Hello,

We are a university group studying how people regain the use of a hand after a stroke. Our subjects can close the hand but not open it. We need a passive hand rehabilitation exoskeleton glove for the right hand: the wearer closes fingers and thumb, and the glove opens them again without any power supply. We build about 50 a year for our own experiments, each fitted to one wearer.

The first hand is 190 mm long, with knuckles 24 to 29 mm apart and fingers 18 to 24 mm wide. From index to little finger, knuckle to middle joint is 43.5, 47, 44.5 and 37 mm, and middle to end joint 22.5, 25.5, 22 and 18 mm.

The knuckle, middle and end joints must bend to 80, 95 and 75 degrees, and the fingers spread 8 degrees each way. The thumb must swing out 40 degrees and meet the index and middle fingers. The wrist needs 20 degrees up and down and 10 sideways. A 60 mm cylinder must fit the grasp.

After friction, at least 0.02 N m should be left to open each knuckle and middle joint at rest, and closing one should never take over 0.15 N m. We want to change that force between trials, and to hold the middle joints still against 0.5 N m while the knuckles are exercised. No finger joint may be pushed past straight. Fingertips take pushes of 10 N. Keep resting pressure on finger skin under 8 kPa.

It works indoors on sweaty skin, for 100,000 closures. Keep it under 250 g and, with the hand open, within 350 x 200 x 130 mm, to fit under our cameras.

It should be cheap. Our workshop has a lathe, mill, saws, several kinds of printer, sheet-metal tools, a laser cutter, a sewing machine and resin casting, and the usual suppliers of stock, textiles and small hardware.

Regards

**Design reasoning**

## What the joints need

Sliding parts will rub, and I allow a third of the spring torque for that. To leave 0.02 N m, each finger joint needs 0.03 N m at rest. To stay under 0.15 N m when closing, the springs may reach about 0.11 N m. So the torque may rise less than fourfold while a joint bends by 90 to 105 degrees. That calls for a soft spring with a long preload.

The worst push is 10 N on the middle fingertip. It stands 54 mm ahead of the middle joint, which makes 0.54 N m.

## Steel leaves along the back

The first candidate is an elastic cord over posts. At 20 mm above a knuckle, 0.03 N m takes 1.5 N and 0.11 N m takes 5.5 N. That pull runs along the finger, so it drags the splint back over the skin unless a hinge holds it, and no hinge fits at the knuckle, as shown below. The cord loses.

A steel leaf bends with the joint and slides through a guide, so it turns the splint more than it pulls. All of it lies on the back of the hand, so no spring gets between palm and cylinder.

One thick leaf fails. Eight leaves of 0.15 mm at a knuckle are as stiff as one of 0.30 mm, since stiffness goes with the cube of thickness. The thin ones bear an estimated 760 MPa; the single one would bear twice that, 1,520 MPa, against a strength of 1,300 MPa. I use full-hard 301 stainless strip 7.5 mm wide: eight leaves at each knuckle, seven at each middle joint. Each carries a PTFE film, because bare steel would bind in short guides.

Treated as bent strips, a knuckle pack gives about 0.045 N m at rest (little finger 0.035) and 0.1 fully bent. A finger pack gives 0.055 (little finger 0.04) and 0.1. These are estimates to be measured. The end joints get no spring, as the wearer's tendons straighten them with the rest.

## No hinge at the knuckle

Hinges beside the knuckles would fix the motion neatly, but they do not fit. Two overlapping lugs with play add 3.1 mm a side, so the middle and third fingers would need 28 mm between centres. They have about 26 mm. A side hinge would also stop the fingers spreading.

So the knuckle remains the wearer's own. Each pack turns on a loose 2.5 mm pin under its post, in a channel that widens by 10 degrees each way. No screw bears on these leaves; one would clamp them. Ahead of the knuckle the pack slides up to 21 mm in a trough on the finger's ring. The trough's floor reaches to 5 mm from the knuckle, so the leaves turn the ring instead of only pulling at it.

People will pull the glove off by its fingertips. Each knuckle leaf therefore ends in a head 8.6 mm wide, which meets shoulders 6.8 mm apart after 24 mm of travel. With its corners rounded, each head bears on 0.7 mm a side, so a 50 N tug on eight heads meets 8 x 2 x 0.7 x 0.15 = 1.7 mm², or 30 MPa.

## Splints that stop at straight

Ring, sleeve and cap are shells 1.6 mm thick, hinged at the middle and end joints by pairs of 1.4 mm lugs. Their rims meet above the pins when the finger is straight. The 0.54 N m push acts there about 5.5 mm above the axis: 98 N, or 49 N a pin. The inner lug keeps about 5.4 mm² beside its hole, so it sees 9 MPa.

At rest a ring lifts its finger with about 1.2 N. On the index the band is 11 mm long under a 22.8 mm finger, which makes 4.8 kPa.

## Holding a middle joint still

The finger leaves are pegged on the sleeve and slide under a post on the ring. A set screw in that post normally stands 0.3 mm clear of them. Screwed down with 200 N, it grips two faces at a friction of 0.1: 40 N at 19.3 mm above the joint, or 0.77 N m. The leaves lie on a separate cover 3 mm thick, which also shuts the knuckle leaves' trough and keeps them out of the clamp.

The index ring's post also carries its tether's screw, on a shelf 8.2 mm from the column's middle. That leaves the column free for a set screw like the others', without which the index could not be locked.

## A thumb that moves two ways

The thumb's root swings out and across, so no single pack serves it. Five leaves run along the thumb (0.02 to 0.05 N m). Six run across from the hand shell (0.03 to 0.11 N m) and swivel on a 4 mm bush. One 0.25 mm leaf from the forearm adds up to about 0.02 N m. A horn on the hand shell lengthens the cross pack's guide.

## Tethers that guide nothing

Folding links join the middle, third and little fingers' rings to the hand, and the thumb's ring too. In a fist the third finger's link pivots are 82 mm apart and its bars total 92 mm, so it stays folded. A heel stops each elbow 8 degrees short of straight; past straight it could fold the wrong way and jam the finger. Each elbow is 8 mm wide and turns on a screw 8 mm long; the 12 mm screws of the thumb link's posts would stand 4 mm out at their tips. The index has an arched rubber strip, 84 mm long between its eyes, which just lies straight in a fist. A rubber truss joins forearm and thumb cuff.

## Making fifty

There are 33 printed shapes, many of them fitted to the wearer. At 50 gloves a year no mould pays, so they are filament-printed in PLA. Posts lie on their backs, so the strands run up the column. Rings lie on their sides, so the strands run round the lugs. The hand and forearm shells stand on edge, so the strands run round the limb. Leaves are laser-cut, bent, stress-relieved and polished at the edges. Hinge pins are turned acetal, staked in the outer lugs.

Bought parts are 60 slotted M2.5 screws, five steel pins and a brass spacer. There are no cables or hoses. Five hook-and-loop straps and two felt liners hold the glove on.

## Assembly and changing the force

Rivet cap, sleeve and ring together. Lay in the knuckle leaves, then the cover, then the finger leaves, and screw down the outer post. Line the hand shell, stand the pins in it and add the finger splints with their tethers. Thumb, forearm and straps follow. To lower the force, take leaves out of a pack. That means unscrewing posts, so it is a job between sessions.

## Check against the brief

- **Finger bending:** met joint by joint, at 90, 105 and 85 degrees against 80, 95 and 75. All three at once, with the caps against the palm, are to be tested.
- **Spread:** laid out for 10 degrees, if the neighbouring finger makes way. The leaves must twist to follow, so this is to be tested.
- **Thumb:** laid out for 45 degrees outward; that and meeting the fingertips are to be tested.
- **Wrist:** laid out for 25 and 12 degrees; to be tested.
- **60 mm cylinder:** to be tested.
- **Torque:** about 0.023 N m left at the little knuckle and 0.13 N m to close; to be tested.
- **Changing the force:** partly met. Leaves can be taken out (just one from each of the little finger's packs, or under 0.02 N m is left), but each change means unscrewing posts; how many changes the threads in the PLA outlast is to be tested. A quicker change needs an adjuster on every pack, with more bulk and cost: will a change between sessions do?
- **Holding the middle joints:** 0.77 N m on all four fingers, but only 0.31 if PTFE slides there at 0.04. The pack's outer faces must stay bare; to be tested.
- **Not past straight:** missed by half a degree at middle and end joints: the pins' play of 0.05 mm each way, 5.5 mm below the rims' contact, lets them past, so the rims must meet sooner. Missed outright at the knuckles and the thumb's inner joints, where only the wearer's own joint stops the leaves. All these joints need firm stops against overstretching; their room beside the leaves must be worked out. The model below still lacks these stops, the rims' earlier contact, the caps' share of the skin load, the saving of plastic, the thumb's leaf heads and any quicker adjuster, and nobody should wear the glove before the stops and the heads are in.
- **10 N push:** 9 MPa in the lugs; to be tested.
- **Skin pressure:** about 5 kPa under the index ring, more under the narrower little finger's. Missed under the sleeves if a finger resists its whole spring: the little one's 0.04 N m, 10 mm from the joint, presses 4 N on 10 x 16 mm, or 25 kPa. The cap must share that load; to be worked out, then tested.
- **100,000 closures:** to be tested. The finger leaves peak at an estimated 840 MPa, with a thin fatigue margin.
- **Sweat:** the leaves are stainless; felt and plated screws are to be tested.
- **Mass:** about 218 g if the prints, 142 cm³ in all, average 0.8 g/cm³. Solid PLA would make it 281 g, so they may average 1.0 g/cm³ at most. Walls of 1.6 to 2 mm print nearly solid, so some 25 cm³ of plastic must probably go; to be weighed.
- **Size:** met, about 311 x 177 x 117 mm within 350 x 200 x 130.
- **Cost:** not costed; to be priced before release.

Other weak spots: neighbouring splints pass within about 0.4 mm in a fist, so printing errors must be measured first. The thumb truss resists opposition, with a pull still to be worked out. The thumb's leaf stop holds only a light tug. Beyond it, five steel ends come out beside the skin, so these leaves need heads too, and shoulders in the ring that let the tails through from the front, as this guide has no cover to lift.

design.py (build123d, millimetres) builds the pieces and their assembly, and ends with product, the parts list, where each made piece names the folder of its shop programs. Its other words: bodies: what moves as one, the first standing still; joins: how the copies of a body hold; joints: a tree, each at 0 in the pose drawn; stops: copies that meet at the end of a range; loops: pins that close a linkage; springs: their two ends; order: each copy with the way it comes from, and how far; show: about six seconds of the product at work; stands: false if it is held, hung or bolted down; mounted: what a wall, door or bench holds; slings: cloth or cord fast to two bodies; yearly: how many are made in a year; spec: the ratings, loads, sizes and flows of such a product. Part 1 of 2:

FILE: design.py
"""Passive hand rehabilitation exoskeleton for a right hand: printed shells and hinged finger splints, opened by steel leaves."""
import functools
import math
from collections import namedtuple

from build123d import *


# Every axis is passive. The wearer closes the hand against packs of steel leaves, and they open the knuckles, the middle joints and the thumb again.
# The end joints have no leaf: the wearer's tendons straighten them with the rest.
# Each pack is held under a post at one end and slides at the other; where a joint also moves sideways, the pack swivels on a pin or a bush.
# Links and trusses only tether the posts: in a fist the links are still folded, and the index truss just lies straight.
# Worked out as bent strips, in N m on the open hand and fully bent: a knuckle pack lifts 0.045 and 0.1, a finger pack 0.055 and 0.1, the thumb pack 0.02 and 0.05,
# the cross pack 0.03 and 0.07 to 0.11, and the root leaf adds 0.02. At rest a ring pulls on its finger with about 1.2 N, or 5 kPa.
# Friction in the guides takes up to a third of the lift. The leaves slide up to 21 at a knuckle and 30 at a PIP.
# They bear at most 760 MPa at a knuckle, 840 at a PIP, 730 across the thumb and 470 at its root;
# with polished edges and stress relief they stay inside the Goodman line (540 and 1300 MPa) over their whole range.

# The hand's frame: X towards the fingertips, Y towards the thumb, Z out of the back of the hand, 0 in the hand, under the middle knuckle post.
LOWEST = 75.7  # the little finger's cap, below the middle finger
WORLD = Pos(0, 0, LOWEST) * Rot(90, 0, 0)
UP = (Align.CENTER, Align.CENTER, Align.MIN)
DOWN = (Align.CENTER, Align.CENTER, Align.MAX)

# Screws: M2.5 to ISO 1207 and ISO 2009, forming their own thread in the plastic
SCREW_D, SCREW_PITCH = 2.5, 0.45
PILOT_D, CLEAR_D, LEAD_IN = 2.1, 2.8, 0.3
CHEESE_D, CHEESE_H, SUNK_D, SUNK_H, SINK_D = 4.5, 1.8, 4.7, 1.5, 5.1
SLOT_W, SLOT_DEPTH = 0.6, 0.7
POST_SCREW_L, RING_SCREW_L, PIVOT_SCREW_L, LONG_SCREW_L, ELBOW_SCREW_L, KEEPER_L, SET_SCREW_L = 10, 16, 10, 12, 8, 20, 25
TIP_ROOM = 0.6

# Swivels: no screw bears on a leaf that turns
SWIVEL_D, SWIVEL_L, SWIVEL_FOOT = 2.5, 8, 1.6  # an ISO 2338 pin stands loose in seat and post, so far below the leaves; the screw above keeps it in
BUSH_D, BUSH_BORE, BUSH_L, BUSH_FOOT = 4, 2.7, 2, 0.5  # an M2.5 spacer carries the thumb post over the cross leaves
BUSH_EYE = BUSH_D + 0.3
SPREAD, CROSS_SWING, ROOT_SWING = 10, 20, 30  # degrees each way that the channels leave to the knuckle, cross and root leaves

# Leaves: full-hard strip, stress-relieved after bending
LEAF_W = 7.5
LEAF_T = 0.25  # the root leaf
FILM = 0.04  # room between two leaves; bare steel would bind in the short guides, so each carries a clear PTFE film
Pack = namedtuple("Pack", "count thick")
PACKS = KNUCKLE_PACK, FINGER_PACK, THUMB_PACK, CROSS_PACK = [Pack(count, 0.15) for count in (8, 7, 5, 6)]  # thin leaves bear a long preload; fewer of them lift less
KNUCKLE_H, FINGER_H, THUMB_H, CROSS_H = (pack.count * (pack.thick + FILM) - FILM for pack in PACKS)
CHANNEL_W, SLIDE_PLAY = LEAF_W + 0.5, 0.3
BEND_R, FOLD, TIP_R = 15, 4, 1.5  # FOLD: the tightest inner radius, in thicknesses
EAR = ((0, LEAF_W / 2, 0), (-2.4, 6.2, 0.6), (-4.8, 3.8, 0.6), (-1.6, 0, 0.5))  # half of the split end of a knuckle leaf
EAR_ROOT, EAR_FOLD = 0.8, 30  # the ears are creased this far from their root, by this angle
HEAD_L, HEAD_W, SHANK_W = 3, 8.6, 6  # every knuckle leaf ends in a T-head on a narrow shank
HEADED = ((45, LEAF_W / 2, 0), (41, SHANK_W / 2, 0), (HEAD_L, SHANK_W / 2, 0.2), (HEAD_L, HEAD_W / 2, 0.2), (0, HEAD_W / 2, TIP_R))  # from the tip, half width, radius
LIP_L, LIP_ANGLE = 2, 70  # turned-up end of the root leaf and the top cross leaf
PEG_X, PEG_D, PEG_PLAY, PACK_END = 2.9, 2.4, 0.3, 6  # a peg in the sleeve holds a finger pack by a hole near its end
TAB_W, TAB_ROOT, TAB_SHARE, GROOVE_W = 2.6, 0.3, 0.85, 4.8  # the lowest thumb leaf hooks down, by a share of the pack's height, into a blind groove
THUMB_PRELOAD, ROOT_PRELOAD, CROSS_PRELOAD = 30, 9, (14, 8)  # degrees by which the bends of these leaves open further when free than they sit
BEND_SHARE = 0.95  # of its free span that the two bends of a knuckle leaf fill
TAIL_FROM, TAIL_LIFT, TAIL_R = 10, 8, 60  # a finger leaf's tail curls up, clear of the knuckle leaves

# Posts
POST_L, POST_H, POST_R = 8.6, 20.5, 1.2
BASE_H, BASE_R = 5, 3
TONGUE_W, TONGUE_H = CHANNEL_W - 0.5, 0.8  # locates a post in its seat's channel
UNDERSIDE = Pos(0, 0, -TONGUE_H) * Rot(180, 0, 0)
PIVOT_X, PIVOT_Z, CHEEK_R, GUSSET_Z = 8, 15.5, 3.8, 5.5
Post = namedtuple("Post", "column fork gap base screws")
SLIM = Post(9, 10, 5, 20.6, 7.2)
WIDE = Post(11.4, 12, 5.8, 23, 8.4)
SET_THREAD = 6
DIAMOND, DIAMOND_MOUTH = (2, 4), 1  # the hole in every top; over a screw it is only this deep
SCALLOP_R, SCALLOP_H, SCALLOP_RUN = 3.3, 2.5, 3  # the column is hollowed beside each screw head
SHELF_X, SHELF_Z, SHELF_R = 8.2, 16.5, 3.8
CLAMPED_FINGER = TONGUE_H + FINGER_H  # depths of the channels
SLIDING_KNUCKLE, SLIDING_ROOT, SLIDING_FINGER, SLIDING_CROSS = (TONGUE_H + leaves + SLIDE_PLAY for leaves in (KNUCKLE_H, LEAF_T, FINGER_H, CROSS_H))
SLIDING_THUMB = SLIDING_ROOT + FILM + THUMB_H
SEAT_FLARE, ARM_SEAT, CUFF_SEAT = 3, (15, 7), (11, 6.5)  # depth and flare
HAND_SEAT, BRACKET_SEAT = (17, 3.5), (12, 1.8)
# A horn under the cross leaves lengthens the bracket's guide and keeps them off the web of the thumb
HORN, HORN_W = ((0, 0, 0), (16, 0, 1.5), (16, -2.5, 0.8), (3, -7, 0), (0, -7, 0)), 9

# Finger splints
WALL, OVAL = 1.6, 0.9  # OVAL: height of a bore over its width
LUG_R, LUG_T, LUG_PLAY, LUG_CLEAR = 4.1, 1.4, 0.3, 0.5  # the inner lug is sunk into the wall, so that neighbours pass in a fist
LUG_BOSS, LUG_FLARE, LUG_FAIRING = 6, 7.5, 0.85  # the last is a share of the ring's half height
PIN_D, PIN_NECK_D, PIN_PLAY = 4, 3.2, 0.1  # a shouldered rivet, countersunk at both ends
PIN_HEAD, PIN_STUB = 0.6, 1.7  # each head's depth and overhang, and the neck's length before it is staked
STOP_H = 6.8  # the rims meet up to here when the finger is straight
SLEEVE_RIMS = (5, 3)  # a sleeve's palm bridge ends this far from its two joints
# The knuckle leaves slide in a trough on the ring's back, until their heads meet the two shoulders at its mouth.
# A cover, printed flat, shuts the trough, carries the finger leaves and is the anvil of the PIP lock
GUIDE_Z, GUIDE_W, GUIDE_WALL, MOUTH_W = 14.5, 9.4, 1.2, 6.8
GUIDE_STOP, GUIDE_MOUTH, GUIDE_NOSE = 27, 30, 5  # the shoulders' two faces behind the PIP; the floor runs on to this far from the knuckle
GUIDE_FLARE = 3  # leads the heads back in when the finger is spread
COVER_Z, COVER_T, COVER_PLAY = GUIDE_Z + KNUCKLE_H + SLIDE_PLAY, 3, 0.2
SEAT_Z = COVER_Z + COVER_T + SLIDING_FINGER  # a ring post above the finger's axis
MCP_RANGE, PIP_RANGE, DIP_RANGE = 90, 105, 85  # the palm rims meet only 15 degrees beyond a fist, and so nip no skin
RING_V, SLEEVE_V, CAP_V = 2.5, 5, 3  # how far the rims fall back over the joints
CAP_RISE = 2  # a cap tapers on its palm side
SADDLE = 0.48  # the sides of a ring are cut away up to this share of its half height
KNUCKLE_DROP = 21.5  # the wearer's knuckle below its post
OUTER_POST_BACK = 7

# at, yaw, roll: the knuckle post; the rolls fan the fingers apart as they bend, and make up for the yaws, which draw them together;
# reach: from there to the knuckle; phalanges; pose: flexion of MCP, PIP and DIP;
# bores: half widths at the band, PIP and DIP; ring: its length and its band's two edges; post: behind the PIP;
# tails: of the knuckle leaves behind their post, and of the finger leaves behind the ring post and ahead of the outer post;
# preloads: degrees by which the two bends of the knuckle leaves, and the finger leaves, open further when free than they sit;
# bar: the upper link bar; lean: of the fingertip towards the thumb
Finger = namedtuple("Finger", "name at yaw roll reach phalanges pose bores ring post tails preloads bar lean")
INDEX = Finger("Index", (0, 24, 22.5), 5, 5, 30, (43.5, 22.5, 28), (5, 5, 10), (11.4, 10.4, 9.8), (31, 25, 15), 14.5, (8, 32, 6), (28, 20, 36), None, 0)
MIDDLE = Finger("Middle", (0, 1, 23.5), -4, 2, 32, (47, 25.5, 28.5), (5, 5, 10), (11.8, 10.4, 9.8), (33, 27, 16), 17, (7, 35, 11), (31, 21, 42), 49, 5)
THIRD = Finger("Third", (-3.5, -22, 22), -8.5, 0, 30, (44.5, 22, 25.5), (5, 9, 10), (10.4, 9.6, 8.8), (30, 25, 15), 16.5, (6, 35, 6), (28, 20, 38), 46, 10)
LITTLE = Finger("Little", (-7, -44, 20), -14.5, -0.5, 24, (37, 18, 21), (5, 9, 10), (9.2, 8.4, 7.6), (26, 22, 13), 13, (12, 33, 6), (17, 14, 24), 39, 6)
FINGERS = (INDEX, MIDDLE, THIRD, LITTLE)

# Link bars: long enough to stay folded in a fist
BAR_W, BAR_H, LOWER_BAR = 4.4, 5.6, 46
NECK_W, NECK_L, ELBOW_W, ELBOW_L, FORK_PLAY = 2.4, 13, 8, 8, 0.3
ELBOW_STOP, STOP_X, STOP_FROM = 8, 3.3, 1.5  # an elbow stops so many degrees short of straight, and cannot fold the wrong way
THUMB_BAR_W, THUMB_NECK_L, THUMB_BARS = 5.2, 20, (57, 39)
# At each post a bar is thinned behind a hub whose hole is bell-mouthed, so that it rocks on its screw like a rod end
Eye = namedtuple("Eye", "width hub bell")
FINGER_EYE, THUMB_EYE = Eye(3.4, 4.2, 0.3), Eye(2.8, 4.3, 0.75)  # they tilt by 9 and 20 degrees
EYE_L, EYE_LAND = 5, 0.1

# Trusses: flat strips of elastomer. The index truss stands in an arch, which flattens as the knuckle bends; the thumb truss stretches.
TRUSS_T, TRUSS_H, TRUSS_WEB = 3, 6.6, 1.3
INDEX_FOOT, INDEX_SLOPE, INDEX_RADII = 6.6, 76, (6, 11.5)  # its legs rise this far from the eyes, at this angle; the radii of its feet and its crest
INDEX_WEBBED = 72  # its feet are solid
THUMB_BOW = ((0.3, 4.8, 60),)  # corners: share of the span, offset, radius
TRUSS_BAY, TRUSS_R = 5.2, 0.2
TRUSS_EYE_D = 2.6  # hooked over its screw, and captive under the head or between the cheeks

# Thumb: its plane, with 0 at the end joint, X along the thumb and Z out of its back
THUMB = Pos(15, 76, -10) * Rot(0, 0, 21) * Rot(0, 6, 0) * Rot(-65, 0, 0)
THUMB_BORE, THUMB_OVAL, THUMB_TIP, THUMB_RISE, THUMB_RING = 11.2, 0.98, 27, 7, (30, 17.5, 11)
THUMB_MCP, THUMB_MCP_RANGE, THUMB_IP_RANGE = (-29, 0, 0), 35, 85
CMC, CMC_AXIS = (-44, 32, -7), (-0.9, 0.4, 0)  # the wearer's joint and its axis of abduction, in the hand's frame
ABDUCTION, CMC_FLEXION = 45, 24
THUMB_GUIDE_Z, THUMB_FLOOR, THUMB_STOP, THUMB_LEAF_END = 13.8, 26, 17, 5  # the thumb leaves' guide: its height; behind the end joint: its floor, its groove's end and their tips
THUMB_ARCH = (11, 28.5, 30)  # their crest ahead of the cuff's post, their foot behind the end joint, and the crest's radius
CUFF_POST = Pos(-53, 0, 13.7) * Rot(0, -16, 0)
ARM_POST = Pos(-136, 0, 4.5) * Rot(0, 20, 0)
CUFF = Pos(-44.5, 0, -14.5) * Rot(0, 26, 0)
CUFF_ROWS = ((-3, -31, 29.5, 17.5), (6, -27.5, 28.5, 17.5), (14, -22.5, 26, 17.5), (21, -15, 24, 17), (28, -5, 22, 16))  # height, two ends, half width
CUFF_HEM = Pos(0, 0, 1) * Rot(-10, 0, 0)
CUFF_RIM = ((-40, -4, 0), (40, -4, 0), (40, 8, 0), (17, 21, 20), (-4, 27, 10), (-40, 27, 0))
CUFF_WALL = 2
CUFF_NOTCH, CUFF_NOTCH_FLOOR = ((7, 10.5), (35, 21)), 5.5  # x and half width at its two ends; the rim is cut down here to let the thumb bend
ROOT_SAG = (8, 9, 55)  # the root leaf lifts this far from the forearm post by this angle, and sags at this radius
ROOT_TAIL = ((11, -5, 20, 50), (12, 24, 20, -50), (19, LIP_ANGLE, FOLD * LEAF_T, 0), (LIP_L, 0, 0, 0))
BRACKET = Pos(-30, 27, 17.5) * Rot(0, 0, 71.5) * Rot(-17, 0, 0) * Rot(0, 13, 0)
THUMB_POST = Pos(64.5, 0, -0.5) * Rot(0, 26.5, 0)  # from the bracket
THUMB_SEAT = ((Pos(-16, -0.5, 12.5) * Rot(12, 0, 0) * Rot(0, 0, 50), 0.8), (Pos(-15.5, 0, 6.5) * Rot(0, 0, 58), 2, 0.5))  # twists down to the ring
THUMB_POST_CROWN = (19.4, 3.5)  # its rounded top: height, radius
CROSS_TAIL, CROSS_RISE, CROSS_STRAIGHT, CROSS_ARCH, CROSS_CURVE = 44, 6, 20, (39, 4), (24, 100)
CROSS_FOLD, CROSS_END, CROSS_FOLD_R = -6.5, 4, 8  # along the thumb post

# Shells: rows of x, y0, y1, z0, z1; the hand shell widens under the little finger's post to take that knuckle
SHELL_WALL, LINER_T = 2, 2
ARM = Pos(-122, -16, -5) * Rot(0, 0, 6)
ARM_ROWS = ((-56, -38, 37.5, -29, 29), (0, -36, 37, -26, 26), (60, -35, 37, -22, 22))
ARM_PLAN = ((-55, 45, 0), (48, 45, 0), (53, 22, 40), (53.5, 6, 20), (46, -8, 10), (35, -19, 3), (10, -22.5, 40), (-17, -22, 15), (-26, -26, 5), (-55, -21, 0))
ARM_SIDE = ((-54.5, -20.5, 0), (-37.5, 31, 0), (60, 31, 0), (60, 18, 0), (47, 7, 10), (36.5, -20.5, 8))
ARM_OPENING = ((-60, 0, 0), (11, 0, 0), (28.5, -30, 0), (-60, -30, 0))  # y, z
ARM_LINER = (-35, 35, 12)  # from, to, height of its edges
HAND_ROWS = ((-64, -44, 24, -21, 15), (-45, -45.5, 30, -22, 15), (-22, -48, 37, -21, 14.5), (0, -56.5, 41.5, -19, 14), (18, -61, 42, -18, 13.5))
HAND_FULL = 2.6
HAND_PLAN = ((-54, -1, 40), (-49, 17, 20), (-43, 28, 5), (-24, 33.5, 40), (2, 35, 0), (2, 45, 0), (13, 45, 0),
             (8, 2, 60), (1, -42, 0), (-1, -60, 0), (-42, -60, 0), (-56, -38, 8), (-56.5, -22, 30))
HAND_EDGE_Z = -2
THUMB_NOTCH = ((-60, 20, 0), (2, 20, 0), (2, 50, 0), (-60, 50, 0)), 4.5  # its outline, and the height of its rim
PALM_PLAN = ((2, 45, 0), (2, 12, 8), (-25, 8, 4), (-25, -3, 4), (9, -3, 6), (13, 45, 0))
PALM_RAKE = 0.25  # the band leans away from the thumb
PALM_TAB = ((-20.5, -37, 3), (-20.5, -60, 0), (-1, -60, 0), (-1, -37, 3))
HAND_LINER = (-32, 6, 6.5)  # from, to, height of its edges
ARM_LINER_AT, HAND_LINER_AT = Rot(-46, 0, 0), Rot(0, 0, -8)  # one is turned towards the thumb, the other follows the shell's front edge
WRIST = (-58, -6, 10)  # within the link strap

# Straps: self-gripping tape, with hooks among the loops on both faces; each end closes on the strap itself
STRAP_W, STRAP_T, STRAP_SLOT = 11, 1, (12.4, 3)
PAD_H, PAD_RIM = 0.7, 3  # a low pad strengthens a slot
STRAP_STEP = SHELL_WALL + PAD_H + STRAP_T + 1.2  # between the two layers round a slot's bar
HOOK = ((0, 90, STRAP_T, 0), (3, 90, STRAP_T, 0))
REAR_STRAP_X, FRONT_STRAP_X, PALM_STRAP_X = -30, 17, -10.5
# Courses in y and z
REAR_STRAP = ((27.5, -14.5), (19.5, -20), (1.5, -27.5), (-23.5, -22.5), (-37.5, -6), (-36, 9), (-26, 15.5), (-18, 20.5))
FRONT_STRAP = ((27.5, -12.5), (19.5, -17.5), (2, -25), (-22.5, -20.5), (-36, -5.5), (-34, 8.5), (-23, 15), (-15.5, 19))
PALM_STRAP = ((3.5, -16.6), (-4, -16.9), (-10.5, -17.2), (-28, -16.8), (-35.5, -14.6), (-42.5, -11.8))
STRAP_LAP = STRAP_T + 0.15  # between two layers that grip
PALM_TAIL = (16, -21)  # the outer end of the palm strap runs on to here, to be held and let out
REAR_FLAG = ((5.6, -148, 2, -42), (23, 0, 0, 0))  # the rear strap closes on itself, and its tip stands off to be pulled
WRIST_STRAP_AT = Pos(-42.1, 16.7, 8) * Rot(0, 0, 143) * Rot(0, 20, 0) * Rot(15.5, 0, 0)
WRIST_STRAP = ((15.1, -54.5, 7, -24), (1.8, -48.5, 11.8, -24.5), (8.4, -55, 11.8, -39), (27.5, -45, 11.8, 15.5), (4.9, -73, 11.8, 36.5),
               (4.4, -57, 3.5, 1), (20.1, 0, 0, 0))
WRIST_TAILS = (((12.5, 57, 13, -1), (5.7, 73, 13, -36.5), (4.5, 45, 13, -15.5), (10, 0, 0, 0)),  # they come up through the slots and close on its back
               ((8.7, 54.5, 13, 24), (5.6, 48.5, 13, 24.5), (7, 0, 0, 0)))
LINK_STRAP_AT = Pos(0, -5.5, 10.5) * Rot(16, 0, 0)
LINK_STRAP = ((-79.4, 10.8, 0), (-78.2, 11.8, 6 - STRAP_LAP), (-64, 16.2, 20 - STRAP_LAP), (-47, 11.2, 4.2), (-49, -1, 5.6),
              (-79.5, -0.5, 5), (-83, 11.5, 6), (-64, 17.4, 20), (-44, 11.6, 0))  # its ends overlap along the whole top of the loop


# ---------------------------------------------------------------- outlines

def corner(before, at, after, radius):
    """Start, middle and end of the arc that rounds a corner."""
    back, ahead = (before - at).normalized(), (after - at).normalized()
    half = math.radians(back.get_angle(ahead)) / 2
    return at + back * radius / math.tan(half), at + (back + ahead).normalized() * radius * (1 / math.sin(half) - 1), at + ahead * radius / math.tan(half)


def rounded(corners, closed=True):
    """A wire through corners (x, y, radius)."""
    points = [Vector(c[0], c[1]) for c in corners]
    arcs = [corner(points[i - 1], p, points[(i + 1) % len(points)], c[2]) if c[2] else (p, p, p) for i, (p, c) in enumerate(zip(points, corners))]
    edges = []
    for i, arc in enumerate(arcs):
        if corners[i][2]:
            edges.append(Edge.make_three_point_arc(*arc))
        if closed or i + 1 < len(arcs):
            edges.append(Edge.make_line(arc[2], arcs[(i + 1) % len(arcs)][0]))
    return Wire(edges)


def outline(corners, plane=Plane.XY):
    area = sum(a[0] * b[1] - a[1] * b[0] for a, b in zip(corners, [*corners[1:], corners[0]]))
    return plane * Face(rounded(corners if area > 0 else corners[::-1]))


def mirrored(half):
    """The corners of an outline from one side of it: (x, half width), with or without a radius."""
    half = [(*c, 0)[:3] for c in half]
    return [(x, -w, r) for x, w, r in half if w] + half[::-1]


def oval(plane, u0, u1, v0, v1, full=2):
    """An ellipse between those bounds, or a fuller shape where full is over 2."""
    pull, ends = (2 ** (-1 / full) - 0.5) / 0.375, [Vector(1, 0), Vector(0, 1), Vector(-1, 0), Vector(0, -1)]
    quarters = [(a, a + b * pull, b + a * pull, b) for a, b in zip(ends, ends[1:] + ends[:1])]
    poles = [[((u0 + u1 + (u1 - u0) * p.X) / 2, (v0 + v1 + (v1 - v0) * p.Y) / 2) for p in quarter] for quarter in quarters]
    return plane * Face(Wire([Edge.make_bezier(*quarter) for quarter in poles]))


def limb(rows, inset=0, full=2):
    """A smooth body along X through rows (x, y0, y1, z0, z1), less a skin of that depth."""
    with BuildPart() as body:
        loft([oval(Plane.YZ.offset(x), y0 + inset, y1 - inset, z0 + inset, z1 - inset, full) for x, y0, y1, z0, z1 in rows])
    return body.part


def digit(rows, extra=0, height=OVAL):
    """A finger's shape through rows (x, half width), with a wall round it."""
    return limb([(x, -w, w, -w * height, w * height) for x, w in rows], -extra)


def side_cut(corners):
    """Keeps what lies inside an outline in X and Z."""
    extrude(outline(corners, Plane.XZ), 60, both=True, mode=Mode.INTERSECT)


def spot(place, x=0, y=0, z=0):
    return (place * Pos(x, y, z)).position


def way(place, x=0, y=0, z=0):
    return spot(place, x, y, z) - place.position


def side_view(place, x=0, z=0):
    p = spot(place, x, 0, z)
    return p.X, p.Z


def hole(place, d, depth, lead=LEAD_IN):
    """A hole down from a place, with its lead-in."""
    with Locations(place):
        Cylinder(d / 2, depth, align=DOWN, mode=Mode.SUBTRACT)
        Cone(d / 2, d / 2 + lead, lead, align=DOWN, mode=Mode.SUBTRACT)


def sunk_hole(place, depth):
    """Takes a countersunk screw flush with a place, and leaves room over its head."""
    rim = place * Pos(0, 0, (SINK_D - SCREW_D) / 2 - SUNK_H)
    hole(rim, CLEAR_D, depth, (SINK_D - CLEAR_D) / 2)
    with Locations(rim):
        Cylinder(SINK_D / 2, BASE_H, align=UP, mode=Mode.SUBTRACT)


def across(x, y, z):
    """A place on a side face, its Z pointing out along Y."""
    return Pos(x, y, z) * Rot(-90 if y > 0 else 90, 0, 0)


# ---------------------------------------------------------------- strips: leaves and straps
# A strip is its start, its steps (straight run, bend angle, inner radius, skew of the bend line) and the corner radii at its two ends.
Strip = namedtuple("Strip", "start steps width thick tips", defaults=[(0, 0)])


def bent(place, angle, radius, skew, share=1):
    """The strip's frame after a share of a bend of that middle radius."""
    side, turn = math.copysign(1, angle), abs(angle) * share
    drift = -radius * math.radians(turn) * math.tan(math.radians(skew))
    return place * Rot(0, 0, skew) * Pos(0, drift, side * radius) * Rot(0, -side * turn, 0) * Pos(0, 0, -side * radius) * Rot(0, 0, -skew)


def flats(strip):
    """The frame at the start of each straight run."""
    places = [strip.start]
    for run, angle, radius, skew in strip.steps[:-1]:
        places.append(bent(places[-1] * Pos(run, 0, 0), angle, radius + strip.thick / 2, skew))
    return places


def routed(corners, width=LEAF_W, thick=LEAF_T, place=Location()):
    """The strip whose middle runs through corners (x, z, middle radius)."""
    legs = [(b[0] - a[0], b[1] - a[1]) for a, b in zip(corners, corners[1:])]
    slopes = [math.degrees(math.atan2(z, x)) for x, z in legs]
    angles = [(b - a + 180) % 360 - 180 for a, b in zip(slopes, slopes[1:])] + [0]
    taken = [0] + [c[2] * math.tan(math.radians(abs(a)) / 2) for c, a in zip(corners[1:], angles)]
    steps = [(math.hypot(*leg) - taken[i] - taken[i + 1], angles[i], corners[i + 1][2] - thick / 2, 0) for i, leg in enumerate(legs)]
    return Strip(place * Pos(corners[0][0], 0, corners[0][1]) * Rot(0, -slopes[0], 0), steps, width, thick)


def reverse(strip):
    """The same strip, from its other end."""
    runs, bends = [s[0] for s in strip.steps][::-1], [s[1:] for s in strip.steps[:-1]][::-1] + [(0, 0, 0)]
    return strip._replace(start=flats(strip)[-1] * Pos(runs[0], 0, 0) * Rot(0, 0, 180), steps=[(r, *b) for r, b in zip(runs, bends)], tips=strip.tips[::-1])


def lengthened(strip, steps):
    """The strip with further steps; their first run adds to its last."""
    return strip._replace(steps=[*strip.steps[:-1], (strip.steps[-1][0] + steps[0][0], *steps[0][1:]), *steps[1:]])


def crossing(a, b):
    """Where the X axes of two places cross, in X and Z."""
    u, v, gap = way(a, 1), way(b, 1), b.position - a.position
    return side_view(a, (gap.X * v.Z - gap.Z * v.X) / (u.X * v.Z - u.Z * v.X))


def developed(strip):
    """The length of a strip's middle line."""
    return sum(run + math.radians(abs(angle)) * (radius + strip.thick / 2) for run, angle, radius, _ in strip.steps)


def along(strip, distance):
    """The strip's frame so far from its start."""
    for place, (run, angle, radius, skew) in zip(flats(strip), strip.steps):
        arc = math.radians(abs(angle)) * (radius + strip.thick / 2)
        if distance <= run or not angle:
            return place * Pos(distance, 0, 0)
        if distance <= run + arc:
            return bent(place * Pos(run, 0, 0), angle, radius + strip.thick / 2, skew, (distance - run) / arc)
        distance -= run + arc


def lay(strip):
    """Adds a strip to the piece, run by run and bend by bend."""
    half, before = strip.width / 2, 0
    for i, (place, (run, angle, radius, skew)) in enumerate(zip(flats(strip), strip.steps)):
        lean, first, last = half * math.tan(math.radians(skew)), strip.tips[0] * (i == 0), strip.tips[1] * (not angle)
        straight = ((before, -half, first), (run + lean, -half, last), (run - lean, half, last), (-before, half, first))
        extrude(outline(straight, Plane(place * Pos(0, 0, -strip.thick / 2))), strip.thick, dir=way(place, z=1))
        end, middle, before = place * Pos(run, 0, 0), radius + strip.thick / 2, lean
        section = Rot(0, 0, skew) * Face.make_rect(strip.width / math.cos(math.radians(skew)), strip.thick, Plane.YZ)
        if angle and skew:
            loft([bent(end, angle, middle, skew, k / 6) * section for k in range(7)])
        elif angle:
            revolve(end * section, Axis(spot(end, z=math.copysign(middle, angle)), way(end, y=-math.copysign(1, angle))), abs(angle))


def strip_piece(strip):
    with BuildPart() as piece:
        lay(strip)
    return piece.part


# ---------------------------------------------------------------- where things stand

Frames = namedtuple("Frames", "knuckle ring sleeve cap ring_post outer_post")
OUTER_SEAT_Z = SEAT_Z - SLIDE_PLAY  # the finger leaves lie as high over the sleeve as over the ring


@functools.cache
def frames(f):
    """The knuckle post in the hand's frame, and the rest of the finger from that post."""
    ring = Pos(f.reach, 0, -KNUCKLE_DROP) * Rot(0, f.pose[0], 0) * Pos(f.phalanges[0], 0, 0)
    sleeve = ring * Rot(0, f.pose[1], 0)
    return Frames(Pos(*f.at) * Rot(0, 0, f.yaw) * Rot(f.roll, 0, 0), ring, sleeve, sleeve * Pos(f.phalanges[1], 0, 0) * Rot(0, f.pose[2], 0),
                  ring * Pos(-f.post, 0, SEAT_Z), sleeve * Pos(f.phalanges[1] - OUTER_POST_BACK, 0, OUTER_SEAT_Z))


def layer(post, depth, thick=LEAF_T):
    """The middle of a leaf whose underside lies so deep below a post."""
    return post * Pos(0, 0, thick / 2 - depth)


def steel(corners, thick=LEAF_T):
    return routed(corners, LEAF_W, thick)._replace(tips=(TIP_R, TIP_R))


def guide_floor(f):
    return f.phalanges[0] - GUIDE_NOSE


def knuckle_leaf(f):
    """The lowest leaf of the pack: from its ears through the knuckle post, down over the knuckle in two bends, and through the ring's guide to the PIP."""
    thick = KNUCKLE_PACK.thick
    first, second = layer(Location(), SLIDING_KNUCKLE, thick), layer(frames(f).ring, -GUIDE_Z, thick)
    ears = first * Pos(EAR_ROOT - f.tails[0], 0, 0) * Rot(0, -EAR_FOLD, 0)
    quarter = math.dist(side_view(first, POST_L / 2), side_view(second, -guide_floor(f))) / 4
    crest, foot = side_view(first, POST_L / 2 + quarter), side_view(second, -guide_floor(f) - quarter)
    fall = math.atan2(crest[1] - foot[1], foot[0] - crest[0])
    radii = [BEND_SHARE * quarter / math.tan(angle / 2) for angle in (fall, fall - math.radians(f.pose[0]))]
    course = (side_view(ears, -EAR_ROOT), side_view(ears), crest, foot, side_view(second))
    return steel([(*p, r) for p, r in zip(course, (0, (FOLD + 1) * thick, *radii, 0))], thick)._replace(tips=(0, 0))


def finger_leaf(f):
    """The lowest leaf of the pack: from the outer post in one arc over the PIP, and through the ring post to its tail."""
    first, second = layer(frames(f).outer_post, CLAMPED_FINGER, FINGER_PACK.thick), layer(frames(f).ring_post, SLIDING_FINGER, FINGER_PACK.thick)
    tail, crest = second * Pos(-TAIL_FROM, 0, 0) * Rot(0, TAIL_LIFT, 0), crossing(second, first)
    free = min(math.dist(crest, side_view(first, -POST_L / 2)), math.dist(crest, side_view(second, POST_L / 2)))
    course = ((*side_view(tail, TAIL_FROM - f.tails[1]), 0), (*side_view(tail), TAIL_R), (*crest, free / math.tan(math.radians(f.pose[1] / 2))), (*side_view(first, f.tails[2]), 0))
    return reverse(steel(course, FINGER_PACK.thick))


def folded(far_post, lower, upper):
    """The two bars of a link from a post at 0 to another: each lies along X from its first eye."""
    root, end = Pos(PIVOT_X, 0, PIVOT_Z), spot(far_post, -PIVOT_X, 0, PIVOT_Z)
    span = end - root.position
    rise = math.atan2(span.Z, span.X) + math.acos((lower ** 2 + span.length ** 2 - upper ** 2) / (2 * lower * span.length))
    first = root * Rot(0, -math.degrees(rise), 0)
    elbow = spot(first, lower)
    return first, Pos(elbow) * Rot(0, -math.degrees(math.atan2(end.Z - elbow.Z, end.X - elbow.X)), 0)


def spanning(a, b):
    """A place at a whose X points to b, both in the XZ plane, and their distance."""
    return Pos(a) * Rot(0, -math.degrees(math.atan2(b.Z - a.Z, b.X - a.X)), 0), (b - a).length


INDEX_TRUSS, INDEX_SPAN = spanning(Vector(SHELF_X, 0, SHELF_Z), spot(frames(INDEX).ring_post, -SHELF_X, 0, SHELF_Z))
THUMB_TRUSS, THUMB_SPAN = spanning(spot(ARM_POST, PIVOT_X, 0, PIVOT_Z), spot(CUFF_POST, -PIVOT_X, 0, PIVOT_Z))
HALF_TURN = Rot(0, 0, 180)


def root_leaf():
    first, second = layer(ARM_POST, SLIDING_ROOT), layer(CUFF_POST, SLIDING_ROOT)
    lifted = first * Pos(ROOT_SAG[0], 0, 0) * Rot(0, -ROOT_SAG[1], 0)
    run = steel([(*side_view(first), 0), (*side_view(lifted), BEND_R), (*crossing(lifted, second), ROOT_SAG[2]), (*side_view(second, POST_L / 2), 0)])
    return lengthened(reverse(run), ROOT_TAIL)


def thumb_leaf():
    """The lowest leaf of the pack, from the cuff's post through the ring's seat."""
    first, high = layer(CUFF_POST, SLIDING_THUMB, THUMB_PACK.thick), THUMB_GUIDE_Z + THUMB_PACK.thick / 2
    return steel(((*side_view(first, -PACK_END), 0), (*side_view(first, THUMB_ARCH[0]), THUMB_ARCH[2]), (-THUMB_ARCH[1], high, 2 * BEND_R), (-THUMB_LEAF_END, high, 0)),
                 THUMB_PACK.thick)


def tab(pack):
    """The steps of the hook at the tip of a pack's lowest leaf. It passes the empty guide, and the other leaves then hold it down."""
    radius = FOLD * pack.thick
    return (TAB_ROOT, -90, radius, 0), (TAB_SHARE * pack.count * (pack.thick + FILM) - radius, 0, 0, 0)


def index_truss():
    """Its course seen from the side, from end to end."""
    middle, (foot, crest) = INDEX_SPAN / 2, INDEX_RADII
    corners = ((-TRUSS_H / 2, 0, 0), (INDEX_FOOT, 0, foot), (middle, (middle - INDEX_FOOT) * math.tan(math.radians(INDEX_SLOPE)), crest),
               (INDEX_SPAN - INDEX_FOOT, 0, foot), (INDEX_SPAN + TRUSS_H / 2, 0, 0))
    course = [(x, z + TRUSS_T / 2, r) for x, z, r in corners]
    return routed(course, TRUSS_H, TRUSS_T)._replace(tips=(TRUSS_H / 2 - 0.1,) * 2)


def cross_leaf(lipped=False):
    """The course of the pack's lowest leaf, seen from the side; its outline curves to the thumb post's near screw."""
    thick = CROSS_PACK.thick
    first, second = layer(Location(), SLIDING_CROSS, thick), layer(THUMB_POST, BUSH_FOOT, thick)
    tail = first * Pos(-CROSS_TAIL / 2, 0, 0) * Rot(0, math.degrees(CROSS_RISE / (CROSS_TAIL / 2)), 0)
    run = routed([(*side_view(tail, -CROSS_TAIL / 2), 0), (*side_view(tail), 4 * BEND_R), (*side_view(first, CROSS_STRAIGHT), 2.5 * BEND_R),
                  (*CROSS_ARCH, 3 * BEND_R), (*side_view(second, CROSS_FOLD), CROSS_FOLD_R), (*side_view(second, CROSS_END), 0)], thick=thick)
    return reverse(lengthened(reverse(run), ((0, LIP_ANGLE, 2 * FOLD * thick, 0), (LIP_L, 0, 0, 0)))) if lipped else run


def cross_plan():
    """Corners (x, y, radius) of the cross leaf's middle line, seen from above the bracket."""
    fold = spot(THUMB_POST, CROSS_FOLD).X
    return (-2 * CROSS_TAIL, 0, 0), (CROSS_CURVE[0], 0, CROSS_CURVE[1]), (fold, -WIDE.screws, LEAF_W / 2 + 1), (2 * fold, -WIDE.screws, 0)


def beside(points, i, gap):
    """The corner i of a line, moved to its right by gap."""
    legs = [(Vector(*b) - Vector(*a)).normalized() for a, b in zip(points, points[1:])]
    back, ahead = legs[max(i - 1, 0)], legs[min(i, len(legs) - 1)]
    mitre = (back + ahead) / (1 + back.dot(ahead))
    return points[i][0] + mitre.Y * gap, points[i][1] - mitre.X * gap


def looped(points, x, radius):
    """A strap round the limb at x, clockwise in Y and Z; each end goes up through a slot and closes on the strap's back."""
    turn, near = STRAP_T * 1.5, -STRAP_LAP
    radii = [turn, 8, *[radius] * (len(points) - 4), 8, turn]

    def end(line, side):
        over = [(*beside(line, 0, -side * STRAP_STEP), turn), (*beside(line, 1, -side * STRAP_STEP), 8)]
        back = [beside(line, i, side * near) for i in range(2, len(line) // 2 + 1)]
        middle = [a + (b - a) * 0.47 for a, b in zip(*back[-2:])]
        return [*over, (*back[0], radius / 2), *[(*p, radius - near) for p in back[1:-1]], (*middle, 0)]
    corners = [*end(points, 1)[::-1], *[(*p, r) for p, r in zip(points, radii)], *end(points[::-1], -1)]
    return routed(corners, STRAP_W, STRAP_T, Pos(x, 0, 0) * Rot(0, 0, 90))


def rear_strap():
    strap = looped(REAR_STRAP, REAR_STRAP_X, 15)
    return strap._replace(steps=[*strap.steps[:-2], *REAR_FLAG])


def front_strap():
    return looped(FRONT_STRAP, FRONT_STRAP_X, 13)


def palm_strap():
    """One end comes out of its slot and closes on the strap's back as far as the other slot; the second end closes on it all the way, and ends in a tail."""
    turn, bend = STRAP_T * 1.5, 7
    back = [beside(PALM_STRAP, i, -gap) for i, gap in enumerate((STRAP_STEP, STRAP_STEP, STRAP_LAP, STRAP_LAP, STRAP_STEP, STRAP_STEP))]
    radii, hollow = (turn, bend, bend, bend, bend, turn), (0, -1, 1, 1, -1, 0)
    tip = [a + (b - a) * 0.75 for a, b in zip(*back[-2:])]
    first = [(*p, r) for p, r in zip(back[:-1], radii)] + [(*tip, 0)]
    second = [(*beside(back, i, -STRAP_LAP), radii[i] - hollow[i] * STRAP_LAP if i else bend) for i in range(len(back))]
    corners = [*first[::-1], *[(*p, r) for p, r in zip(PALM_STRAP, radii)], *second[::-1], (*PALM_TAIL, 0)]
    return routed(corners, STRAP_W, STRAP_T, Pos(PALM_STRAP_X, 0, 0) * Rot(0, 0, 90))


def wrist_strap():
    run = Strip(WRIST_STRAP_AT, WRIST_STRAP, STRAP_W, STRAP_T)
    for tail in WRIST_TAILS:
        run = reverse(lengthened(run, (*HOOK, *tail)))
    return run


def link_strap():
    return routed(LINK_STRAP, STRAP_W, STRAP_T, LINK_STRAP_AT)


def slots(strap, rows, full=2, place=Location(), only=slice(None)):
    """Where a strap turns through a shell: places in the middle of its wall, whose Z points straight out."""
    wall, places = limb(rows, (SHELL_WALL - PAD_H) / 2, full), []
    turns = [place * at for i, at in enumerate(flats(strap)[1:-1], 1) if min(abs(strap.steps[k][1]) for k in (i - 1, i)) > 70 and strap.steps[i][0] < 4]
    for at in turns[only]:
        middle, normal = min(wall.find_intersection_points(Axis(at.position, way(at, 1))), key=lambda hit: (hit[0] - at.position).length)
        places.append(Location(Plane(middle, x_dir=way(at, y=1).cross(normal), z_dir=normal)))
    return places


def slot_shape(place, grown=0):
    with BuildSketch(Plane(place)) as shape:
        RectangleRounded(STRAP_SLOT[1] + 2 * grown, STRAP_SLOT[0] + 2 * grown, 0.9 + grown / 2)
    return shape.sketch


def slot_pads(places, rows, full=2):
    with BuildPart(mode=Mode.PRIVATE) as pads:
        for at in places:
            loft([slot_shape(at * Pos(0, 0, z), PAD_RIM + SHELL_WALL / 2 - z) for z in (-2.5 * SHELL_WALL, 1.5 * SHELL_WALL)])
        add(limb(rows, -PAD_H, full), mode=Mode.INTERSECT)
    add(pads.part)


def slot_cuts(places):
    for at in places:
        extrude(slot_shape(at), 2.5 * SHELL_WALL, both=True, mode=Mode.SUBTRACT)


# ---------------------------------------------------------------- posts and seats

def footprint(size, place=Location(), grown=0, narrowed=0):
    with BuildSketch(Plane(place)) as shape:
        RectangleRounded(POST_L + 2 * grown, size.base - 2 * narrowed, BASE_R + grown * 0.8)
    return shape.sketch


def post_body(size, tongued=True):
    """Base, column and tongue, with the two screw holes."""
    extrude(footprint(size), BASE_H)
    with BuildPart(mode=Mode.PRIVATE) as column:
        Box(POST_L, size.column, POST_H, align=UP)
        chamfer(column.edges().filter_by(Axis.Z) + column.edges().group_by(Axis.Z)[-1], POST_R / 2)
        with Locations((0, -size.screws, BASE_H + SCALLOP_H), (0, size.screws, BASE_H + SCALLOP_H)):
            Cylinder(SCALLOP_R, SCALLOP_H, align=DOWN, mode=Mode.SUBTRACT)
            Cone(SCALLOP_R, SINK_D / 2, SCALLOP_RUN, align=UP, mode=Mode.SUBTRACT)
    add(column.part)
    if tongued:
        with BuildPart(mode=Mode.PRIVATE) as tongue:
            Box(POST_L, TONGUE_W, TONGUE_H, align=DOWN)
            chamfer(tongue.edges().filter_by(Axis.X).group_by(Axis.Z)[0], LEAD_IN)
        add(tongue.part)
    for y in (-size.screws, size.screws):
        sunk_hole(Pos(0, y, BASE_H), BASE_H)


def set_screw_bore():
    diamond_hole(DIAMOND_MOUTH)
    hole(Pos(0, 0, POST_H), PILOT_D, DIAMOND_MOUTH + SET_THREAD)
    hole(UNDERSIDE, CLEAR_D, TONGUE_H + POST_H - DIAMOND_MOUTH - SET_THREAD)


def diamond_hole(depth=SET_THREAD):
    a, b = DIAMOND[0] / 2, DIAMOND[1] / 2
    extrude(outline(((a, 0, 0), (0, b, 0), (-a, 0, 0), (0, -b, 0)), Plane.XY.offset(POST_H)), -depth, mode=Mode.SUBTRACT)


def fork(size):
    """Two cheeks on gussets; the pivot screw cuts its thread in both."""
    with BuildSketch(Plane.XZ) as cheek:
        with Locations((PIVOT_X, PIVOT_Z)):
            Circle(CHEEK_R)
        Polygon((POST_L / 2 - POST_R, GUSSET_Z), (PIVOT_X + CHEEK_R * 0.7, PIVOT_Z - CHEEK_R * 0.7),
                (PIVOT_X, PIVOT_Z + CHEEK_R - 0.05), (POST_L / 2 - POST_R, POST_H - POST_R / 2), align=None)
    with BuildPart(mode=Mode.PRIVATE) as cheeks:
        extrude(cheek.sketch, size.fork / 2, both=True)
        flank = ((POST_L / 2 - POST_R, size.column / 2 - 0.1), (POST_L / 2, size.fork / 2), (2 * PIVOT_X, size.fork / 2))
        extrude(outline(mirrored(flank)), POST_H, mode=Mode.INTERSECT)
    add(cheeks.part)
    with Locations((POST_L / 2, 0, BASE_H)):
        Box(2 * PIVOT_X, size.gap, POST_H, align=(Align.MIN, Align.CENTER, Align.MIN), mode=Mode.SUBTRACT)
    for y in (-size.fork / 2, size.fork / 2):
        hole(across(PIVOT_X, y, PIVOT_Z), PILOT_D, size.fork / 2)


def make_fork_post():
    with BuildPart() as post:
        post_body(SLIM)
        fork(SLIM)
        set_screw_bore()
    return post.part


def make_outer_post():
    with BuildPart() as post:
        post_body(SLIM)
        set_screw_bore()
        Box(POST_L, PEG_D + 4 * PEG_PLAY, TONGUE_H, align=DOWN, mode=Mode.SUBTRACT)  # room for the sleeve's peg
    return post.part


def make_thumb_bracket():
    with BuildPart() as post:
        post_body(WIDE)
        fork(WIDE)
        diamond_hole()
    return post.part


def make_thumb_post():
    (top, r), half = THUMB_POST_CROWN, WIDE.fork / 2 + 0.05
    crown = ((half, BASE_H + 1, 0), (half, top, r), (-half, top, r), (-half, BASE_H + 1, 0),
             (-WIDE.base, BASE_H + 1, 0), (-WIDE.base, -2, 0), (WIDE.base, -2, 0), (WIDE.base, BASE_H + 1, 0))
    with BuildPart() as post:
        post_body(WIDE, tongued=False)
        fork(WIDE)
        extrude(outline(crown, Plane.YZ), 20, both=True, mode=Mode.INTERSECT)
        side_cut(((-POST_L / 2 - 0.05, -2, 0), (20, -2, 0), (20, top + 0.05, 0), (-POST_L / 2 - 0.05, top + 0.05, r)))
        diamond_hole()
        cross_bed(HALF_TURN)
    return post.part


def truss_post(eye, pinned=False):
    """A post with a shelf, whose top lies under the truss's eye. pinned: a blind hole takes the swivel pin, in place of a set screw's bore."""
    with BuildPart() as post:
        with BuildSketch(Plane(eye)) as shelf:
            Circle(SHELF_R)
            Rectangle(SHELF_X - 1, 2 * SHELF_R, align=(Align.MAX, Align.CENTER))
        extrude(shelf.sketch, -SHELF_Z)
        side_cut(((0, 1, 0), (POST_L / 2, 1, 0), (SHELF_X + SHELF_R + 1, SHELF_Z - 6, 0), (SHELF_X + SHELF_R + 1, POST_H, 0), (0, POST_H, 0)))
        post_body(SLIM)
        hole(eye, PILOT_D, PIVOT_SCREW_L - TRUSS_T + TIP_ROOM)
        if pinned:
            diamond_hole()
            hole(UNDERSIDE, CLEAR_D, SWIVEL_L - SWIVEL_FOOT - KNUCKLE_H)
        else:
            set_screw_bore()
    return post.part


def make_knuckle_truss_post():
    return truss_post(INDEX_TRUSS, pinned=True)


def make_ring_truss_post():
    return truss_post((frames(INDEX).ring_post * HALF_TURN).inverse() * INDEX_TRUSS * Pos(INDEX_SPAN, 0, 0) * HALF_TURN)


def seat(place, depth, flare=SEAT_FLARE, narrowed=0, size=SLIM):
    """A pedestal for a post, flaring into the shell below it."""
    loft([footprint(size, place * Pos(0, 0, -depth * share), flare * share ** 2.5, narrowed * share ** 2) for share in (0, 0.35, 0.7, 1)])


def channel(floor, height, plan):
    """A way for leaves, with an outline of (x, half width)."""
    extrude(outline(mirrored(plan), Plane(floor)), height, mode=Mode.SUBTRACT)


SEAT_REACH = POST_L / 2 + SEAT_FLARE
STRAIGHT = ((-SEAT_REACH, CHANNEL_W / 2), (SEAT_REACH, CHANNEL_W / 2))


def waisted(swing):
    """The outline of a channel in which leaves turn by so many degrees each way."""
    return [(x, CHANNEL_W / 2 + SLIDE_PLAY + abs(x) * math.tan(math.radians(swing))) for x in (-SEAT_REACH, 0, SEAT_REACH)]


def bush_foot(post):
    return post * Pos(0, -WIDE.screws, -BUSH_FOOT)


def cross_bed(post):
    """The room in ring and post in which the cross leaves turn and rock on their bush."""
    channel(bush_foot(post), BUSH_L, waisted(CROSS_SWING))


def pilots(place, size, thread=POST_SCREW_L - BASE_H):
    for y in (-size.screws, size.screws):
        hole(place * Pos(0, y, 0), PILOT_D, thread + TIP_ROOM)


def seat_cuts(place, depth, plan=STRAIGHT, peg=0, size=SLIM):
    """The leaves' channel and the post's two screw holes; peg: where along the channel the leaves are held."""
    floor = place * Pos(0, 0, -depth)
    channel(floor, depth + 1, plan)
    pilots(place, size)
    if peg:
        with BuildPart(mode=Mode.PRIVATE) as pin:
            Cylinder(PEG_D / 2, depth - 0.1, align=UP)
            chamfer(pin.edges().sort_by(Axis.Z)[-1], LEAD_IN)
        add(floor * Pos(peg, 0, 0) * pin.part)


def swivel_seat(place, depth, swing):
    seat_cuts(place, depth, waisted(swing))
    hole(place * Pos(0, 0, -depth), CLEAR_D, SWIVEL_FOOT)


def guide(floor, rear, stop, width, pack):
    """A tunnel from rear to the joint, in which a pack slides, and the groove that stops its tab."""
    channel(Pos(0, 0, floor), pack.count * (pack.thick + FILM) - FILM + SLIDE_PLAY, ((-rear, width / 2), (0, width / 2)))
    depth = TAB_SHARE * pack.count * (pack.thick + FILM) + SLIDE_PLAY
    channel(Pos(0, 0, floor - depth), depth, ((-stop, GROOVE_W / 2), (0, GROOVE_W / 2)))


# ---------------------------------------------------------------- rings, sleeves and caps

def lug_face(bore):
    """From the finger's middle to the outside of an outer lug."""
    return bore + 2 * LUG_T + LUG_PLAY


def lug_fairings(bore):
    """The swellings that carry a pair of outer lugs at x = 0."""
    long, high = LUG_R + LUG_FLARE, LUG_FAIRING * (bore * OVAL + WALL)
    for side in (1, -1):
        face = across(0, side * lug_face(bore), 0)
        loft([oval(Plane(face), -LUG_BOSS, LUG_BOSS, -LUG_BOSS, LUG_BOSS), oval(Plane(face).offset(-LUG_FLARE), -long, long, -high, high)])


def outer_lugs(bore):
    """Each is countersunk for the staked end of its pin."""
    with Locations(Rot(90, 0, 0)):
        Cylinder(LUG_R + LUG_CLEAR, 2 * (lug_face(bore) - LUG_T), mode=Mode.SUBTRACT)
    for side in (1, -1):
        face = across(0, side * lug_face(bore), 0)
        with Locations(face * Pos(0, 0, -LEAD_IN)):
            Cylinder(LUG_R, LUG_T - LEAD_IN, align=DOWN)
            Cone(LUG_R, LUG_R - LEAD_IN, LEAD_IN, align=UP)
        hole(face, PIN_NECK_D, LUG_T + LUG_PLAY, PIN_HEAD)

def inner_lugs(x, bore):
    for side in (1, -1):
        with Locations(across(x, side * (bore + LUG_T), 0)):
            Cylinder(LUG_R, 2 * LUG_T + 0.5, align=DOWN)
            Cylinder(LUG_R + LUG_CLEAR, LUG_T * 2, align=UP, mode=Mode.SUBTRACT)


def pin_seats(x, bore):
    """The inner lugs turn on their pins, whose heads lie sunk on the skin's side."""
    for side in (1, -1):
        inside = across(x, side * bore, 0) * Rot(180, 0, 0)
        hole(inside, PIN_D + PIN_PLAY, LUG_T + LUG_PLAY, PIN_HEAD)
        with Locations(inside):
            Cylinder((PIN_D + PIN_PLAY) / 2 + PIN_HEAD, LUG_T, align=UP, mode=Mode.SUBTRACT)


def mitre(x, side, bend, depth):
    """A point under a joint, on the line that halves that bend."""
    return x + side * depth * math.tan(math.radians(bend / 2)), -depth


def belly(side, bend, high, depth):
    """A point on a palm rim, against which the next piece's belly, of that half height, lies at full flexion."""
    return side * (high - depth * math.cos(math.radians(bend))) / math.sin(math.radians(bend)), -depth


def ring_side(length, band_rear, band_front, high, sleeve_high):
    """A saddle, a band round the finger, a window, and the neck of the lugs at x = 0."""
    saddle = SADDLE * high
    rear = ((-length, SEAT_Z + 1, 0), (-length, saddle, 1.5), (-band_rear - 0.5, saddle - 1, 2.5), (-band_rear - 0.5, -high - 1, 0))
    under = [(*belly(-1, PIP_RANGE, sleeve_high, depth), 0) for depth in (high + 1, high * 0.72)]
    window = ((-band_front, -high * 0.45, 3), (-band_front + 1, saddle + 0.5, 2.5), (-LUG_R - 3, saddle - 0.5, 1.5), (-LUG_R - 2, -1.8, 2))
    return *rear, *under, *window, (*mitre(0, -1, PIP_RANGE + 4, LUG_R - 1.2), 0), (0, 0, 0), (0, STOP_H, 0), (-RING_V, high, 0), (-RING_V, SEAT_Z + 1, 0)


def sleeve_bore(f, x):
    return f.bores[1] + (f.bores[2] - f.bores[1]) * x / f.phalanges[1]


def ring(f):
    length, band_rear, band_front = f.ring
    rows = ((-length - 1, f.bores[0] - 0.3), (-(band_rear + band_front) / 2, f.bores[0]), (-6, f.bores[1] + 0.1), (1, f.bores[1]))
    high = f.bores[1] * OVAL
    shape = [(x, -w, w, -high, high) for x, w in rows]
    top, nose, crown = Pos(-f.post, 0, COVER_Z), -guide_floor(f), COVER_Z + COVER_T - SLIDE_PLAY
    ramp = ((-f.post, high + 0.1, 0), (-f.post, GUIDE_Z, 0), (nose, GUIDE_Z, 1), (nose, GUIDE_Z - 2, 0.5), (1 - length, high + WALL / 2, 0))
    walls = ((-f.post, 0.75 * high, 0), (-f.post, COVER_Z, 0), (-GUIDE_STOP, COVER_Z, 0), (-GUIDE_STOP, crown, LEAD_IN), (-GUIDE_MOUTH, crown, 1.5),
             (-GUIDE_MOUTH, GUIDE_Z - 2, 1), (7 - GUIDE_MOUTH, 0.75 * high, 0))
    trough = ((-GUIDE_MOUTH, MOUTH_W / 2 + LEAD_IN / 2), (-GUIDE_STOP, MOUTH_W / 2), (-GUIDE_STOP, GUIDE_W / 2),
              (SCREW_D / 2 - f.post, GUIDE_W / 2), (SEAT_REACH - f.post, GUIDE_W / 2 + GUIDE_FLARE))
    with BuildPart() as part:
        add(limb(shape, -WALL))
        lug_fairings(f.bores[1])
        seat(top, COVER_Z - 3, narrowed=max(SLIM.base / 2 - f.bores[1], 0) + 0.5)
        side_cut(ring_side(length, band_rear, band_front, high + WALL, sleeve_bore(f, band_front - 1) * OVAL + WALL))
        extrude(outline(ramp, Plane.XZ), LEAF_W / 2, both=True)
        extrude(outline(walls, Plane.XZ), GUIDE_W / 2 + GUIDE_WALL, both=True)
        add(limb(shape), mode=Mode.SUBTRACT)
        outer_lugs(f.bores[1])
        channel(Pos(0, 0, GUIDE_Z), SEAT_Z - GUIDE_Z, trough)
        pilots(top, SLIM, RING_SCREW_L - BASE_H - (SEAT_Z - COVER_Z))
    return part.part


def cover(f):
    """It lies under the ring post, on the same two screws, and its nose fits between the ring's shoulders."""
    nose, half, post = MOUTH_W / 2 - COVER_PLAY, GUIDE_W / 2 + GUIDE_WALL, Pos(-f.post, 0, SEAT_Z)
    plan = ((-GUIDE_MOUTH, nose, 1), (COVER_PLAY - GUIDE_STOP, nose), (COVER_PLAY - GUIDE_STOP, half, LEAD_IN), (-f.post, half))
    with BuildPart() as part:
        extrude(footprint(SLIM, post), COVER_Z - SEAT_Z)
        extrude(outline(mirrored(plan), Plane.XY.offset(COVER_Z)), COVER_T)
        channel(post * Pos(0, 0, -SLIDING_FINGER), SLIDING_FINGER, STRAIGHT)
        for y in (-SLIM.screws, SLIM.screws):
            hole(post * Pos(0, y, 0), CLEAR_D, SEAT_Z - COVER_Z)
    return part.part


def sleeve(f):
    length, high, (rear, front) = f.phalanges[1], f.bores[1] * OVAL + WALL, SLEEVE_RIMS
    rows = [(x, sleeve_bore(f, x)) for x in (-LUG_R - 1, length + LUG_R + 1)]
    post, joints = Pos(length - OUTER_POST_BACK, 0, OUTER_SEAT_Z), ((0, f.bores[1]), (length, f.bores[2]))
    under = ((rear, 0.7 - LUG_R, 0), (rear, -high - 1, 0), (length - front, -high - 1, 0), (length - front, -LUG_R / 2, 0))
    with BuildPart() as part:
        add(digit(rows, WALL))
        seat(post, OUTER_SEAT_Z - LUG_R - 0.6, narrowed=max(SLIM.base / 2 - f.bores[2] - 0.3, 0) + 0.3)
        side_cut(((0, 0, 0), *under, (length, 0, 0), (length, STOP_H, 0), (length - 1, high, 0), (length - 1, SEAT_Z + 1, 0),
                  (SLEEVE_V, SEAT_Z + 1, 0), (SLEEVE_V, high, 0), (0, STOP_H, 0)))
        for joint in joints:
            inner_lugs(*joint)
        add(digit(rows), mode=Mode.SUBTRACT)
        for joint in joints:
            pin_seats(*joint)
        seat_cuts(post, CLAMPED_FINGER, peg=PEG_X)
    return part.part


def thimble(length, bore, height, inset, taper):
    """A fingertip: a slight taper and a blunt dome."""
    r, tip, slope = bore + WALL - inset, length - inset, math.tan(math.radians(taper))
    with BuildPart() as body:
        with BuildSketch() as half:
            with BuildLine():
                Polyline((tip, 0), (-LUG_R, 0), (-LUG_R, r + slope * LUG_R))
                Bezier((-LUG_R, r + slope * LUG_R), *[(tip * share, r - slope * tip * share) for share in (0.55, 0.85, 1)], (tip, 0))
            make_face()
        revolve(axis=Axis.X)
        scale(by=(1, 1, (bore * height + WALL - inset) / r), about=(0, 0, 0))
    return body.part


def cap_side(length, bend, high, behind):
    """A window ahead of the lugs, the palm rim, and the stop above."""
    window = ((LUG_R - 0.6, -LUG_R / 2, 0), (LUG_R + 2.2, 0.8, 1), (LUG_R + 4.8, 0.5, 1.5), (LUG_R + 4.3, -high * 0.4, 2))
    under = [(*belly(1, bend, behind, depth), 0) for depth in (high * 0.68, high + 1)]
    return (0, 0, 0), *window, *under, (length + 1, -high - 1, 0), (length + 1, high + 1, 0), (CAP_V, high + 1, 0), (0, STOP_H, 0)


def cap(length, bore, height, bend, behind, lean=0, rise=CAP_RISE):
    """behind: the bore of the piece before it, where its belly meets the cap's rim."""
    with BuildPart() as part:
        add(thimble(length, bore, height, 0, rise), rotation=(0, -rise, lean))
        lug_fairings(bore)
        side_cut(cap_side(length, bend, bore * height + WALL, behind * height + WALL))
        add(thimble(length, bore, height, WALL, rise), rotation=(0, -rise, lean), mode=Mode.SUBTRACT)
        outer_lugs(bore)
    return part.part


def finger_cap(f):
    return cap(f.phalanges[2], f.bores[2], OVAL, DIP_RANGE, sleeve_bore(f, f.phalanges[1] - f.bores[2]), f.lean)


def make_index_ring():
    return ring(INDEX)


def make_middle_ring():
    return ring(MIDDLE)


def make_third_ring():
    return ring(THIRD)


def make_little_ring():
    return ring(LITTLE)


def make_index_cover():
    return cover(INDEX)


def make_middle_cover():
    return cover(MIDDLE)


def make_third_cover():
    return cover(THIRD)


def make_little_cover():
    return cover(LITTLE)


def make_index_sleeve():
    return sleeve(INDEX)


def make_middle_sleeve():
    return sleeve(MIDDLE)


def make_third_sleeve():
    return sleeve(THIRD)


def make_little_sleeve():
    return sleeve(LITTLE)


def make_index_cap():
    return finger_cap(INDEX)


def make_middle_cap():
    return finger_cap(MIDDLE)


def make_third_cap():
    return finger_cap(THIRD)


def make_little_cap():
    return finger_cap(LITTLE)


def make_thumb_cap():
    return cap(THUMB_TIP, THUMB_BORE, THUMB_OVAL, THUMB_IP_RANGE, THUMB_BORE + 0.1, 0, THUMB_RISE)


RING_POST = THUMB.inverse() * BRACKET * THUMB_POST  # the thumb post on its ring


def thumb_ring_side(length, band_rear, band_front, high):
    rear = ((-length, high + 2, 0), (-length, 8, 3), (6 - length, 3, 4), (1 - band_rear, 0, 4), (-band_rear, -high - 1, 0))
    window = ((2 - band_front, -high - 1, 0), (-band_front, -high * 0.6, 2), (2 - band_front, 1.5, 1.5), (0.5 - LUG_R, -2, 0))
    return *rear, *window, (0, 0, 0), (0, STOP_H, 0), (-1, high + 2, 0)
